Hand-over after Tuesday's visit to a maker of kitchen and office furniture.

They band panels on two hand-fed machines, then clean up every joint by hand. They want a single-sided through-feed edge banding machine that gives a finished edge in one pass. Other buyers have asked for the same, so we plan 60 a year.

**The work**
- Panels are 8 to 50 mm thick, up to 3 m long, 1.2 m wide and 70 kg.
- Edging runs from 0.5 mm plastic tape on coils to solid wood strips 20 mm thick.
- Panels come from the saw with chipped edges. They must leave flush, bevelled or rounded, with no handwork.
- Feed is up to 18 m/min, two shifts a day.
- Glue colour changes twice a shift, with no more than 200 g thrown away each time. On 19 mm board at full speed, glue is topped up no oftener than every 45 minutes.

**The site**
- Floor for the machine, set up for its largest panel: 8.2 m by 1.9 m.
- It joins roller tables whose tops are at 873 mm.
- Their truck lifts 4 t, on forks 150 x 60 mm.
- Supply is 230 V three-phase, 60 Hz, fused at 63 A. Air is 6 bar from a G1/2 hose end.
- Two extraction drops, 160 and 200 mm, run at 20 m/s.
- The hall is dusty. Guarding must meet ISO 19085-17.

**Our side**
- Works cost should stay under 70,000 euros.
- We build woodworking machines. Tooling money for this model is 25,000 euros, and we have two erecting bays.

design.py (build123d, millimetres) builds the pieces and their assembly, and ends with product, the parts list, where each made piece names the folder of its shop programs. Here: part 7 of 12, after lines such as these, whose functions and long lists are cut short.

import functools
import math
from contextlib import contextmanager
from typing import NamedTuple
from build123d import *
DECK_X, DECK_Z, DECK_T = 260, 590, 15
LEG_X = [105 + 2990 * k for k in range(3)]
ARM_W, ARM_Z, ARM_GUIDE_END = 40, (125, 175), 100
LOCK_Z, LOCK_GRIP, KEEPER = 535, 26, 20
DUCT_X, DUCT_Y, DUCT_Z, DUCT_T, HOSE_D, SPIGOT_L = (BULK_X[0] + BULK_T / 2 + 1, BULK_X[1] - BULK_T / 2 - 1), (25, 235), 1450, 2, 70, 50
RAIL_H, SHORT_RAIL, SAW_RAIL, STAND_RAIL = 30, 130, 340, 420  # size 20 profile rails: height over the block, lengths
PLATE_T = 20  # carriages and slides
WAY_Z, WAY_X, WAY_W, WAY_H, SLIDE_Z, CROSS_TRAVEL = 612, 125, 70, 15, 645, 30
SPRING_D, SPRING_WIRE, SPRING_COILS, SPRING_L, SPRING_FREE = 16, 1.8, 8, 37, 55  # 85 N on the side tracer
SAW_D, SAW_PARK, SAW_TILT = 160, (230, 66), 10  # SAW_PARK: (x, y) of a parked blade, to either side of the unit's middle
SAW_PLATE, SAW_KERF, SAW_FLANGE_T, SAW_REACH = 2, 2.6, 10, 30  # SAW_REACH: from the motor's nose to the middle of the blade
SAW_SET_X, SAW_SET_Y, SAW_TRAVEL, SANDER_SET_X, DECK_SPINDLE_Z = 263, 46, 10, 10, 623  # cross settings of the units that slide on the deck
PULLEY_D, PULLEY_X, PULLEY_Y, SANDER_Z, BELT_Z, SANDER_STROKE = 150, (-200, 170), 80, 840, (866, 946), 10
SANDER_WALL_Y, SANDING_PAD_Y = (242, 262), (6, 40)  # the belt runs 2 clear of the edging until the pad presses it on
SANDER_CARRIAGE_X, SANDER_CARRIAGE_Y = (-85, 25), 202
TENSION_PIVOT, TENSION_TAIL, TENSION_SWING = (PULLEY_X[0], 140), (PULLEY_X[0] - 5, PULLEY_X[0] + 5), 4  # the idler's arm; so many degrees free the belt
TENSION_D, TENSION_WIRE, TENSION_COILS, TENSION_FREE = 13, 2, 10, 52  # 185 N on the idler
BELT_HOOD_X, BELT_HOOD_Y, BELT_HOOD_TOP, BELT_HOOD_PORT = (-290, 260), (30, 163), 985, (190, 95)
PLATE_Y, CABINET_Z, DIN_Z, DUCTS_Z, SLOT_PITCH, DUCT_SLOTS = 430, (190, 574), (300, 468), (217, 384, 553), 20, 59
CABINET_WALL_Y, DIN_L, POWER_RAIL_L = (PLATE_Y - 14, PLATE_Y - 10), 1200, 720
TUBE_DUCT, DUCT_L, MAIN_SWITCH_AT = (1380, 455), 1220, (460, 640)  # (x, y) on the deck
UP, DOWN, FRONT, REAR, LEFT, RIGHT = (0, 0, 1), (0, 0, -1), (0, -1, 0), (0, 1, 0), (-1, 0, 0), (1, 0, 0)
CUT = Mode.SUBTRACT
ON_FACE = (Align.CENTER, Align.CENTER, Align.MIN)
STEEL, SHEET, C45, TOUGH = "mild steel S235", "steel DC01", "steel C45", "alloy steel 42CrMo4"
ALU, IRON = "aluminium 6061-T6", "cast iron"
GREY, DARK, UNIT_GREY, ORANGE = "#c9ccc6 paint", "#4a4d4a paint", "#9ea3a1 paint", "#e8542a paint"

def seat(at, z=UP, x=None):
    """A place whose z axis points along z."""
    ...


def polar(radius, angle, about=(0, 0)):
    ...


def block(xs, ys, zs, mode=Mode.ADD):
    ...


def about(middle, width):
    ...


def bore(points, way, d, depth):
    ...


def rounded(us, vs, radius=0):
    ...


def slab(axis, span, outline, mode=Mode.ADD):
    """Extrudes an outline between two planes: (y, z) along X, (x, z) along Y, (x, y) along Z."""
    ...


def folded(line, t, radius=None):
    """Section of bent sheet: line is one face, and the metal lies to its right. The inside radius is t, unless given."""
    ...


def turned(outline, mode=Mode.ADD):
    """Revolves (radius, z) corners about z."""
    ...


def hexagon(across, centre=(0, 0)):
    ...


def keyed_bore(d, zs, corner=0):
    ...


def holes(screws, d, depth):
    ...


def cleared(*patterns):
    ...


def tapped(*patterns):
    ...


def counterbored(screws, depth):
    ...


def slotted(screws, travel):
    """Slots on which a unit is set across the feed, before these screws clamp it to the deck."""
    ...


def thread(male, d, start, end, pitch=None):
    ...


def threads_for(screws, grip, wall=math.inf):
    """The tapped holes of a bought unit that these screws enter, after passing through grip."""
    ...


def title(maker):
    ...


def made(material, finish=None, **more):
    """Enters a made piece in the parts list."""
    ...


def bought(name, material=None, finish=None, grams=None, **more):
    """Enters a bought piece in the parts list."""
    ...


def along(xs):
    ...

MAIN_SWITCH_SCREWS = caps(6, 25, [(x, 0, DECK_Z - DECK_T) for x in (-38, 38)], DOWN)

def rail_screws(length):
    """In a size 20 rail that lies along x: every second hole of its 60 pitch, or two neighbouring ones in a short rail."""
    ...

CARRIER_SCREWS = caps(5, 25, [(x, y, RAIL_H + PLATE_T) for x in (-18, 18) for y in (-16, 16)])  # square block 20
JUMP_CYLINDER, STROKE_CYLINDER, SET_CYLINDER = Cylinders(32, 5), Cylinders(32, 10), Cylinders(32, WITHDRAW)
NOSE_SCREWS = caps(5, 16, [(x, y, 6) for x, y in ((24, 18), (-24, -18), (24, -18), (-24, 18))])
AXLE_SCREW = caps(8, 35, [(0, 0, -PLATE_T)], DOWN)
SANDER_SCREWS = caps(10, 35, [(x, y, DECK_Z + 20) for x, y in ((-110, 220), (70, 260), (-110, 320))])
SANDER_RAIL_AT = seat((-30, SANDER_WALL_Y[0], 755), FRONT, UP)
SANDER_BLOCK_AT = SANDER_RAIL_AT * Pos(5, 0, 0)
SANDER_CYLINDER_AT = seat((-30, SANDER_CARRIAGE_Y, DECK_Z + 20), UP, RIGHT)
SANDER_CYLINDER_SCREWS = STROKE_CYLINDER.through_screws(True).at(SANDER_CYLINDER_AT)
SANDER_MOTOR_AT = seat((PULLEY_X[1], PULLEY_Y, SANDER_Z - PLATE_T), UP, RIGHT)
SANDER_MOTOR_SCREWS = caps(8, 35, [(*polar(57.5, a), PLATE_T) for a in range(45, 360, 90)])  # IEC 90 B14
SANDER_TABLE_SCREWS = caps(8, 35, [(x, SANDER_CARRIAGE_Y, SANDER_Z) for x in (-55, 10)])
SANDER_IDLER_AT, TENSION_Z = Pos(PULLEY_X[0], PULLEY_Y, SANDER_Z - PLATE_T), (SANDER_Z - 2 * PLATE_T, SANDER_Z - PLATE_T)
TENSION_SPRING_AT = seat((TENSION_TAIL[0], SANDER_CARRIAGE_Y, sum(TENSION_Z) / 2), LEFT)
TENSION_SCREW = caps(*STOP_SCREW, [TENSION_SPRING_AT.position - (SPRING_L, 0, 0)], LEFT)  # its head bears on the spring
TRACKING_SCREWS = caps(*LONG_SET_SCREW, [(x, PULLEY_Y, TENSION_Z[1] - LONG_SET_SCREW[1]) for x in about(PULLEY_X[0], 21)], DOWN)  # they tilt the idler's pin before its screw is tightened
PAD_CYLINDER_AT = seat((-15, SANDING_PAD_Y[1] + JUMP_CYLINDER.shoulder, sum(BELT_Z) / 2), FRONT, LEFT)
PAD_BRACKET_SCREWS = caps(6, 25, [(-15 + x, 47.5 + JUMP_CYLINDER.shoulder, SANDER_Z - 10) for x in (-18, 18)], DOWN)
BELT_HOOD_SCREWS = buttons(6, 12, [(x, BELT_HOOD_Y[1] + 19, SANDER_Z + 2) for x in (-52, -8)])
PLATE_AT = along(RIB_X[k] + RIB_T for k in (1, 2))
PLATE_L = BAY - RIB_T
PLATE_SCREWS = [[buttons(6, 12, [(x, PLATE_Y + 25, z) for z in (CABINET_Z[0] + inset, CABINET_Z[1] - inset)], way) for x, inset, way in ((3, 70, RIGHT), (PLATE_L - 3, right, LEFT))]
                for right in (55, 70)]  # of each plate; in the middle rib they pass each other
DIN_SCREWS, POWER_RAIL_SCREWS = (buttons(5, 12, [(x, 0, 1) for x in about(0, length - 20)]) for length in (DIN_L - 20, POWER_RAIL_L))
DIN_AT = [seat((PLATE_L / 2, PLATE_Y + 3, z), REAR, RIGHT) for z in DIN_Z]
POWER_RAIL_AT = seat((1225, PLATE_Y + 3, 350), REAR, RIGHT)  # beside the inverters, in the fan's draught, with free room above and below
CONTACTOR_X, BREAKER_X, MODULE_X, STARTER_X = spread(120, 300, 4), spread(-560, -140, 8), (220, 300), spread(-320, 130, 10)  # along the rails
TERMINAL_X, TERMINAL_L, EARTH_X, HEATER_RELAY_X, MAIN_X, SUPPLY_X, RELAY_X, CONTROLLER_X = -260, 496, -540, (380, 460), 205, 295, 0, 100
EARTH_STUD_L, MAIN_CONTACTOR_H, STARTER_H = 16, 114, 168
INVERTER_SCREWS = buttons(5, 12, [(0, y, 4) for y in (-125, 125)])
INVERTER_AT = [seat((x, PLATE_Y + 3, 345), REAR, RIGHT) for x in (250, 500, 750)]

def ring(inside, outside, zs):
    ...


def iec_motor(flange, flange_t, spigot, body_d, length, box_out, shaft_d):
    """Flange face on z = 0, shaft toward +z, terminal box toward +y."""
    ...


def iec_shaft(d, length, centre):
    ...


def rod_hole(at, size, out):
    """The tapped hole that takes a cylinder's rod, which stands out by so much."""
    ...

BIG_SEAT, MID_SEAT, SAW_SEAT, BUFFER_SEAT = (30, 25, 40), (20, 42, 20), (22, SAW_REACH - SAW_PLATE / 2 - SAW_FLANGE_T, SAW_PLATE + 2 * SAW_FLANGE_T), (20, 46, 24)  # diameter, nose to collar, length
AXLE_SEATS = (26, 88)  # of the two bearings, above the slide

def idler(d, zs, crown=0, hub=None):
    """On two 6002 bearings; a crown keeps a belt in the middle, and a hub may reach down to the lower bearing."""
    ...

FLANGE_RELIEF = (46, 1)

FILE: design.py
@made(C45, "blackened steel")
def make_saw_flange():
    (across, deep), t = FLANGE_RELIEF, SAW_FLANGE_T
    with BuildPart() as flange:  # one of an equal pair, which grip the blade at their rims
        turned([(0, deep), (across / 2, deep), (across / 2 + deep, 0), (30, 0), (30, 3), (20, t), (0, t)])
        keyed_bore(SAW_SEAT[0], (0, t))
    return flange.part


@made("PA12", "#b4b4ac plastic")
def make_saw_guard():
    r = SAW_D / 2 + 3
    with BuildPart() as guard:  # in the motor's frame; open toward the panel at -y
        turned([(20, 0), (46, 0), (r + 3, 14, 2), (r + 3, 38), (r, 38), (r, 17), (48, 6), (20, 6)])
        block(about(0, 200), (-100, -32), (0, 40), CUT)
        cleared(NOSE_SCREWS)
    return guard.part


# ================================================================ Belt sander
@made(STEEL, UNIT_GREY)
def make_sander_base():
    with BuildPart() as base:
        slab("Z", (DECK_Z, DECK_Z + 20), [(-130, 170, 8), (90, 170, 8), (90, 280, 8), (-60, 280, 12), (-90, 340, 8), (-130, 340, 8)])
        slotted(SANDER_SCREWS, CROSS_TRAVEL)
        holes(SANDER_CYLINDER_SCREWS, SANDER_CYLINDER_SCREWS.d, STROKE_CYLINDER.length + 20)  # tapped
    return base.part


@made(STEEL, UNIT_GREY)
def make_sander_upright():
    with BuildPart() as upright:
        slab("Y", SANDER_WALL_Y, [(-90, DECK_Z + 20), (30, DECK_Z + 20), (0, 830, 6), (-60, 830, 6)])
        tapped(rail_screws(SHORT_RAIL).at(SANDER_RAIL_AT))
        bore([(SANDER_SET_X, SANDER_WALL_Y[0], DECK_SPINDLE_Z)], REAR, 12, PLATE_T)  # tapped M12
    return upright.part


@made(ALU, "aluminium")
def make_sander_carriage():
    low = DECK_Z + 20 + STROKE_CYLINDER.shoulder + SANDER_STROKE
    with BuildPart() as plate:
        (left, right), wing = SANDER_CARRIAGE_X, TENSION_TAIL[1] + 5
        slab("Y", about(SANDER_CARRIAGE_Y, PLATE_T), [(-55, low), (-5, low), (right, 780), (right, SANDER_Z - PLATE_T), (wing, SANDER_Z - PLATE_T), (wing, TENSION_Z[0]), (left, 780, 12)])
        cleared(CARRIER_SCREWS.at(SANDER_BLOCK_AT))
        tapped(SANDER_TABLE_SCREWS, TENSION_SCREW)
        rod_hole(SANDER_CYLINDER_AT, STROKE_CYLINDER, SANDER_STROKE)
    return plate.part


@made(ALU, "aluminium")
def make_sander_table():
    slack = (TENSION_PIVOT[1] - PULLEY_Y) * math.tan(math.radians(TENSION_SWING))
    with BuildPart() as table:
        slab("Z", (SANDER_Z - PLATE_T, SANDER_Z), [(PULLEY_X[0] - 40, 40, 15), (-60, 6, 20), (PULLEY_X[1] + 75, 6, 20), (PULLEY_X[1] + 75, 150, 20), (30, 214, 10), (-90, 214, 10), (PULLEY_X[0] - 40, 165, 15)])
        bore([SANDER_MOTOR_AT.position], UP, 95, 4)
        bore([SANDER_MOTOR_AT.position], UP, 50, PLATE_T)
        cleared(SANDER_MOTOR_SCREWS.at(SANDER_MOTOR_AT), SANDER_TABLE_SCREWS)
        counterbored(PAD_BRACKET_SCREWS, 10)
        slab("Z", (SANDER_Z - PLATE_T, SANDER_Z), rounded((PULLEY_X[0] - 20, PULLEY_X[0] + 14 + slack), about(PULLEY_Y, 30), 15), CUT)  # the idler's pin swings in it
        bore([(*TENSION_PIVOT, SANDER_Z)], DOWN, 10, PLATE_T)  # tapped M10
        tapped(BELT_HOOD_SCREWS)
    return table.part


@made(STEEL, "zinc steel")
def make_tension_arm():
    (x, y), (near, far), end = TENSION_PIVOT, TENSION_TAIL, SANDER_CARRIAGE_Y + 14
    with BuildPart() as arm:  # under the table; the spring on its tail swings the idler into the belt
        slab("Z", TENSION_Z, [(x - 30, PULLEY_Y - 24, 10), (x + 30, PULLEY_Y - 24, 10), (x + 30, y + 15, 10), (far, y + 40, 10), (far, end, 3), (near, end, 3), (near, y + 40, 10), (x - 30, y + 15, 10)])
        bore([(x, y, TENSION_Z[0])], UP, 12, PLATE_T)  # reamed
        bore([TENSION_SPRING_AT.position], RIGHT, 10, far - near)
        cleared(AXLE_SCREW.at(SANDER_IDLER_AT))
        tapped(TRACKING_SCREWS)
    return arm.part


@bought("shoulder screw ISO 7379 12 x 20, M10", "steel", "blackened steel", 40, threads=[thread(True, 10, (0, 0, 0), (0, 0, 16))])
def make_tension_pivot():
    head = -PLATE_T - 0.15  # its shoulder is made up to 0.25 over its length
    with BuildPart() as pivot:
        turned([(0, head - 9), (9, head - 9), (9, head), (5.98, head), (5.98, 0), (5, 0), (5, 16), (0, 16)])
        slab("Z", (head - 9, head - 4), hexagon(6), CUT)
    return pivot.part


@made("spring steel", "blackened steel")
def make_tension_spring():
    return ring(TENSION_D - 2 * TENSION_WIRE, TENSION_D, (0, SPRING_L))


SANDER_MOTOR = "IEC induction motor 90L B14, 1.75 kW, 2870 rpm, 230/400 V"


@bought(SANDER_MOTOR, "aluminium and steel", UNIT_GREY, 13800, threads=threads_for(SANDER_MOTOR_SCREWS, PLATE_T))
def make_sander_motor():
    with BuildPart() as case:
        add(iec_motor(140, 14, 95, 174, 283, 134, 24))
        tapped(SANDER_MOTOR_SCREWS)
    return case.part


@bought(SANDER_MOTOR, "steel", "steel", 1190, threads=[thread(False, 8, (0, 0, 50), (0, 0, 30))])
def make_sander_motor_shaft():
    return iec_shaft(24, 50, 8)


@made(ALU, "aluminium")
def make_drive_pulley():
    r, (low, top) = PULLEY_D / 2, (z - SANDER_Z + PLATE_T for z in BELT_Z)
    with BuildPart() as pulley:  # from the motor's flange
        turned([(0, 4), (22, 4), (22, low - 2), (r, low - 2, 1), (r, top + 2, 1), (r - 6, top + 2), (r - 6, 51, 4), (0, 51)])
        keyed_bore(24, (4, 51))
    return pulley.part


@made(ALU, "aluminium")
def make_idler_pulley():
    low, top = (z + over - SANDER_IDLER_AT.position.Z for z, over in zip(BELT_Z, (-2, 2)))
    barrel = idler(PULLEY_D, (low, top), 0.5, AXLE_SEATS[0])
    with BuildPart() as pulley:
        add(barrel)
        bore([(*polar(46, a), low) for a in range(30, 360, 60)], UP, 25, top - low)
    return pulley.part


@bought("sanding belt 80 x 1211, P120", "fabric", "#7a3a28 fabric", 90)
def make_sanding_belt():
    with BuildPart() as belt:
        for r, mode in ((PULLEY_D / 2 + 1, Mode.ADD), (PULLEY_D / 2, CUT)):
            slab("Z", BELT_Z, rounded((PULLEY_X[0] - r, PULLEY_X[1] + r), about(PULLEY_Y, 2 * r), r), mode)
    return belt.part


PAD_X, PAD_FACING = about(PAD_CYLINDER_AT.position.X, 70), 5


@made(IRON, "grey steel")
def make_sanding_pad():
    (left, right), face, back = PAD_X, SANDING_PAD_Y[0] + PAD_FACING, SANDING_PAD_Y[1]
    with BuildPart() as pad:
        slab("Z", (SANDER_Z + 0.1, BELT_Z[1]), [(left, face, 5), (right, face, 5), (right, back), (left, back)])
        rod_hole(PAD_CYLINDER_AT, JUMP_CYLINDER, 0)
    return pad.part


@bought("graphite slip cloth on 4 of wool felt, self-adhesive, for sanding pads, 84 x 122", "felt", "#3c3c40 fabric", 24)
def make_pad_facing():
    (left, right), t, face, back = PAD_X, PAD_FACING, SANDING_PAD_Y[0] + PAD_FACING, SANDING_PAD_Y[1] - 5
    with BuildPart() as facing:  # wrapped round the pad; it cushions the splice, and the belt slips on it with a friction of 0.1
        slab("Z", (BELT_Z[0] - 4, BELT_Z[1]), folded([(left, back), (left, face), (right, face), (right, back)], t))
    return facing.part


@made(ALU, "aluminium")
def make_pad_bracket():
    y = PAD_CYLINDER_AT.position.Y
    with BuildPart() as bracket:
        block(about(-15, 54), (y, y + 15), (SANDER_Z, BELT_Z[1] - 12))
        cleared(JUMP_CYLINDER.rear_screws(15).at(PAD_CYLINDER_AT))
        tapped(PAD_BRACKET_SCREWS)
    return bracket.part


@made(SHEET, ORANGE)
def make_belt_hood():
    (left, right), (front, rear), top, t = BELT_HOOD_X, BELT_HOOD_Y, BELT_HOOD_TOP, 2
    with BuildPart() as hood_:  # guards both pulleys and catches the dust
        slab("X", (left + 6, right - 6), folded([(rear + 30, SANDER_Z), (rear, SANDER_Z), (rear, top - t), (front, top - t)], t))
        for line_ in ([(left + 6, top - t), (left + t, top - t), (left + t, BELT_Z[0] - 10)], [(right - t, BELT_Z[0] - 10), (right - t, top - t), (right - 6, top - t)]):
            slab("Y", (front, rear - 6), folded(line_, t))
        bore([(*BELT_HOOD_PORT, top)], DOWN, HOSE_D - 3, t)
        bore([(PAD_CYLINDER_AT.position.X, rear, BELT_Z[1] + 14)], REAR, 24, t)  # the pad's air tubes
        cleared(BELT_HOOD_SCREWS)
    return hood_.part


# ================================================================ Cabinet
@made("galvanised steel DX51D", "zinc steel")
def make_mounting_plate():
    with BuildPart() as plate:
        slab("Z", CABINET_Z, folded([(PLATE_L, PLATE_Y + 40), (PLATE_L, PLATE_Y), (0, PLATE_Y), (0, PLATE_Y + 40)], 3, 5))
        slab("Y", (PLATE_Y, PLATE_Y + 3), rounded(about(LEG_X[1] - PLATE_AT[0].position.X, ARM_W + 30), about(CABINET_Z[0], 30), 5), CUT)  # passes over the arm's guide
        cleared(*PLATE_SCREWS[0], PLATE_SCREWS[1][1])
        tapped(DIN_SCREWS.at(*DIN_AT), POWER_RAIL_SCREWS.at(POWER_RAIL_AT), INVERTER_SCREWS.at(*INVERTER_AT))
    return plate.part


def din_rail(length, screws):
    half = [(13.5, 0), (13.5, 6.5), (17.5, 6.5), (17.5, 7.5), (12.5, 7.5), (12.5, 1)]
    with BuildPart() as rail:
        slab("X", about(0, length), half + [(-y, z) for y, z in half[::-1]])
        cleared(screws)
    return rail.part


@bought(f"DIN rail 35 x 7.5, {DIN_L} long", "steel", "zinc steel", 400)
def make_din_rail():
    return din_rail(DIN_L, DIN_SCREWS)


@bought(f"DIN rail 35 x 7.5, {POWER_RAIL_L} long", "steel", "zinc steel", 240)
def make_short_din_rail():
    return din_rail(POWER_RAIL_L, POWER_RAIL_SCREWS)


def din_device(width, high, deep, poles=2, toggle=False):
    """Origin on the plate under the rail's middle; two barbs snap behind the rail's lips, and the terminals' screws lie in wells on both shoulders."""
    shoulder = 0.7 * deep
    half = [(17.5, 7.5), (17.5, 6.5), (17, 6.5), (17, 5.5), (19, 3), (high / 2, 3), (high / 2, shoulder), (high / 4, shoulder), (high / 4, deep)]
    with BuildPart() as device:
        slab("X", about(0, width), half + [(-y, z) for y, z in half[::-1]])
        with Locations((0, 0, shoulder)):
            with GridLocations(width / poles, 0.75 * high, poles, 2):
                Box(*[min(7, 0.7 * width / poles)] * 2, 12, mode=CUT)
        if toggle:
            slab("X", about(0, width - 8), [(-2, deep), (10, deep), (14, deep + 8, 1), (8, deep + 9, 1)])
    return device.part


def device_row(*kinds):
    """Each kind is a device and its places along x; the row is drawn as one piece."""
    with BuildPart() as row:
        add([at * device for device, xs in kinds for at in along(xs)])
    return row.part


@bought("wiring duct 36 x 60, slotted, with adhesive foot, cut to 1220", "PVC", "grey plastic", 480)
def make_wiring_duct():
    with BuildPart() as duct:
        slab("X", about(0, DUCT_L), rounded(about(0, 36), (0, 60)))
        block(about(0, DUCT_L), about(0, 32), (2, 58), CUT)
        with Locations((0, 0, 32)):
            with GridLocations(SLOT_PITCH, 1, DUCT_SLOTS, 1):
                Box(10, 36, 44, mode=CUT)
    return duct.part


@bought("weld-on earth stud M6 x 16 on a foot 24, with flange nut and ring lug", STEEL, "copper", 20)
def make_earth_stud():
    with BuildPart() as stud:  # drawn in one with its nut
        turned([(0, 0), (12, 0), (12, 3), (5.5, 3), (5.5, 5), (7, 5), (7, 6), (3, 6), (3, EARTH_STUD_L, -0.5), (0, EARTH_STUD_L)])
        slab("Z", (6, 11), hexagon(10))
    return stud.part


@bought(f"{len(HEATER_RELAY_X)} solid state relays 230 V 30 A on heat sinks, input 24 V, for DIN rail", "aluminium and PBT", "black plastic", 420 * len(HEATER_RELAY_X))
def make_heater_relay_row():
    return device_row((din_device(45, 100, 114), HEATER_RELAY_X))


MAIN_SWITCH = "mains isolator 3-pole 63 A in an enclosure IP65, lockable, with supply terminals"
MAIN_SWITCH_DIAL = seat((0, 45, DECK_Z + 95), REAR, LEFT)


@bought(MAIN_SWITCH, "PC", "light grey plastic", 900, threads=threads_for(MAIN_SWITCH_SCREWS, DECK_T))
def make_isolator():
    with BuildPart() as box:
        slab("Y", about(0, 90), rounded(about(0, 100), (DECK_Z, DECK_Z + 160), 5))
        bore([MAIN_SWITCH_DIAL.position], FRONT, 10.1, 12)
        bore([MAIN_SWITCH_DIAL.position - (0, 12, 0)], FRONT, 20.2, 5.2)
        tapped(MAIN_SWITCH_SCREWS)
    return box.part


@bought(MAIN_SWITCH, "PA6", "red plastic", 40)
def make_isolator_handle():
    with BuildPart() as handle:
        turned([(0, -17.1), (10, -17.1), (10, -12.1), (5, -12.1), (5, 0.1), (30, 0.1), (28, 10), (0, 10)])
        slab("X", about(0, 14), [(-34, 10), (34, 10), (34, 32, 5), (-34, 26, 5)])
    return handle.part


GLAND_L = 48


@bought("conduit gland M50 x 1.5 for flexible conduit 44, IP66", "PA6", "grey plastic", 130, threads=[thread(True, 50, (0, 0, 0), (0, 0, -14), 1.5)])
def make_conduit_gland():
    with BuildPart() as gland:
        turned([(0, -14), (25, -14, -1), (25, 0), (28, 0), (28, GLAND_L, 4), (0, GLAND_L)])
        slab("Z", (0, 12), hexagon(60))
        turned([(0, -14), (17, -14), (17, 14), (22, 14), (22, GLAND_L), (0, GLAND_L)], CUT)
    return gland.part


@bought("5 miniature circuit breakers 3-pole (2 x C40, 3 x C20) and 3 motor-protective circuit breakers with overload release 1 to 4 A, for DIN rail", "PA6", "white plastic", 5 * 350 + 3 * 390)
def make_breaker_row():
    return device_row((din_device(54, 85, 76, 3, toggle=True), BREAKER_X[:5]), (din_device(45, 102, 102, 3, toggle=True), BREAKER_X[5:]))


@bought(f"{len(STARTER_X)} motor starters 3-pole for DIN rail, each a motor-protective breaker, its overload release chosen from 0.4 to 10 A for the motor, to 400 Hz, and a contactor with coil 24 V DC", "PA6", "light grey plastic", 680 * len(STARTER_X))
def make_motor_starter_row():
    return device_row((din_device(45, STARTER_H, 97, 3, toggle=True), STARTER_X))


@bought("contactor 3-pole 65 A, coil 24 V DC, with mirror contact", "PA6", "grey plastic", 1100)
def make_main_contactor():
    return din_device(55, MAIN_CONTACTOR_H, 130, 3)


@bought(f"{len(CONTACTOR_X)} contactors 3-pole 25 A, coil 24 V DC", "PA6", "grey plastic", 530 * len(CONTACTOR_X))
def make_contactor_row():
    return device_row((din_device(45, 85, 101, 4), CONTACTOR_X))


@bought("power supply 24 V 10 A, for DIN rail", "aluminium", "aluminium", 1000)
def make_power_supply():
    return din_device(63, 125, 114)


@bought("two-channel safety relay, 3 contacts, 24 V, for DIN rail", "PA6", "yellow plastic", 190)
def make_safety_relay():
    return din_device(22.5, 99, 114)


@bought("machine controller with encoder counter and two bus modules, 32 inputs and 32 outputs, 24 V 10 W, for DIN rail", "PC-ABS V0", "dark grey plastic", 1120)
def make_controller():
    unit, module = din_device(130, 100, 75), din_device(70, 100, 75, 16)
    with BuildPart() as station:
        add([unit, *(at * module for at in along(x - CONTROLLER_X for x in MODULE_X))])
        block((0, MODULE_X[-1] - CONTROLLER_X), about(0, 30), (10, 25))  # bus connectors
    return station.part


@bought("terminal row for DIN rail: 80 x 4 mm2, and an earth terminal block 16 mm2 with 8 ways", "PA6", "grey plastic", 980)
def make_terminal_row():
    return device_row((din_device(TERMINAL_L, 56, 47, 80), [TERMINAL_X]), (din_device(48, 56, 47, 4), [EARTH_X]))


def inverter(width, high, deep):
    with BuildPart() as drive:
        block(about(0, width), about(0, 270), (0, 4))
        slab("Z", (4, deep), rounded(about(0, width), about(0, high), 4))
        with Locations((0, 0, 10)):  # its fan blows up through the heat sink
            with GridLocations(8, 1, width // 8 - 1, 1):
                Box(5.5, high, 0.4 * deep, align=ON_FACE, mode=CUT)
        block(about(0, 0.5 * width), (-0.35 * high, -0.1 * high), (deep - 2, deep), CUT)  # keypad
        cleared(INVERTER_SCREWS)
    return drive.part


@bought("frequency inverter 2.2 kW, 230 V, 11 A, with heat sink and fan, 140 x 184 x 158", "aluminium and PC-ABS V0", "dark grey plastic", 2300)
def make_feed_inverter():
    return inverter(140, 184, 158)


@bought("frequency inverter 7.5 kW, 230 V, 33 A, 200 Hz, with heat sink and fan, 150 x 232 x 232", "aluminium and PC-ABS V0", "dark grey plastic", 4600)
def make_cutter_inverter():
    return inverter(150, 232, 232)


# ================================================================ Layout: where each copy sits, what moves it, and the order of assembly
PLACES, BODIES, ORDER = {}, {"frame": []}, []
JOINS, JOINTS, STOPS, LOOPS, COUPLES, FOLLOWERS, SPRINGS, DRIVES, CABLES, WAYS_TAKEN = ([] for _ in range(10))
PORTS = {}  # of each cylinder, by the slide that it drives: the body that carries it, and two places whose z points out of the port
HERE = Location()
ON_FLOOR = Rot(0, 0, 90)
LIFTED_IN = [(0, 0, 110), (0, 900, 0)]  # from the rear, and lowered
UNDER_KEEPER = [(0, 0, -KEEPER), (0, 300, 0)]  # into a bay of the base, and raised
BENCH = [(ORDER, ON_FLOOR)]  # the groups being built, each with its steps and its origin


def point(p):
    return [round(v, 4) for v in (BENCH[-1][1] * Pos(*p)).position]


def heading(way):
    return [round(v, 6) for v in (BENCH[-1][1] * Pos(*way)).position - BENCH[-1][1].position]


def axis_of(at):
    return (at * Pos(0, 0, 1)).position - at.position


def copy_of(piece, at=HERE, body="frame"):
    name = piece if isinstance(piece, str) else title(piece)
    PLACES.setdefault(name, []).append(BENCH[-1][1] * at)
    BODIES.setdefault(body, []).append(f"{name}-{len(PLACES[name])}")
    return BODIES[body][-1]


def last_copy(piece):
    return f"{title(piece)}-{len(PLACES[title(piece)])}"


def step(copies, way, travel=300):
    """way: the side that they come from, or a list of straight moves from their place outward."""
    route = {"path": [heading(move) for move in way]} if isinstance(way, list) else {"from": heading(way), "travel": travel}
    BENCH[-1][0].append({"put": list(copies), **route})
    return list(copies)


def turned_in(at, axis, angle):
    """What was fitted last ends its way in with a turn."""
    BENCH[-1][0][-1]["turn"] = {"at": point(at), "axis": heading(axis), "angle": angle}


def put(piece, at=HERE, way=UP, body="frame", **joins):
    """Places one copy and fits it from the side way; weld=[...] and the like name what it is joined to."""
    return put_all(piece, [at], way, body, **joins)[0]


def put_all(piece, places, way=UP, body="frame", **joins):
    names = step([copy_of(piece, at, body) for at in places], way)
    JOINS.extend([name, other, kind] for name in names for kind, others in joins.items() for other in others)
    return names


def put_unit(way, *parts):
    """The parts of a bought unit, each (piece, place, body), go in together."""
    return step([copy_of(*part) for part in parts], way)
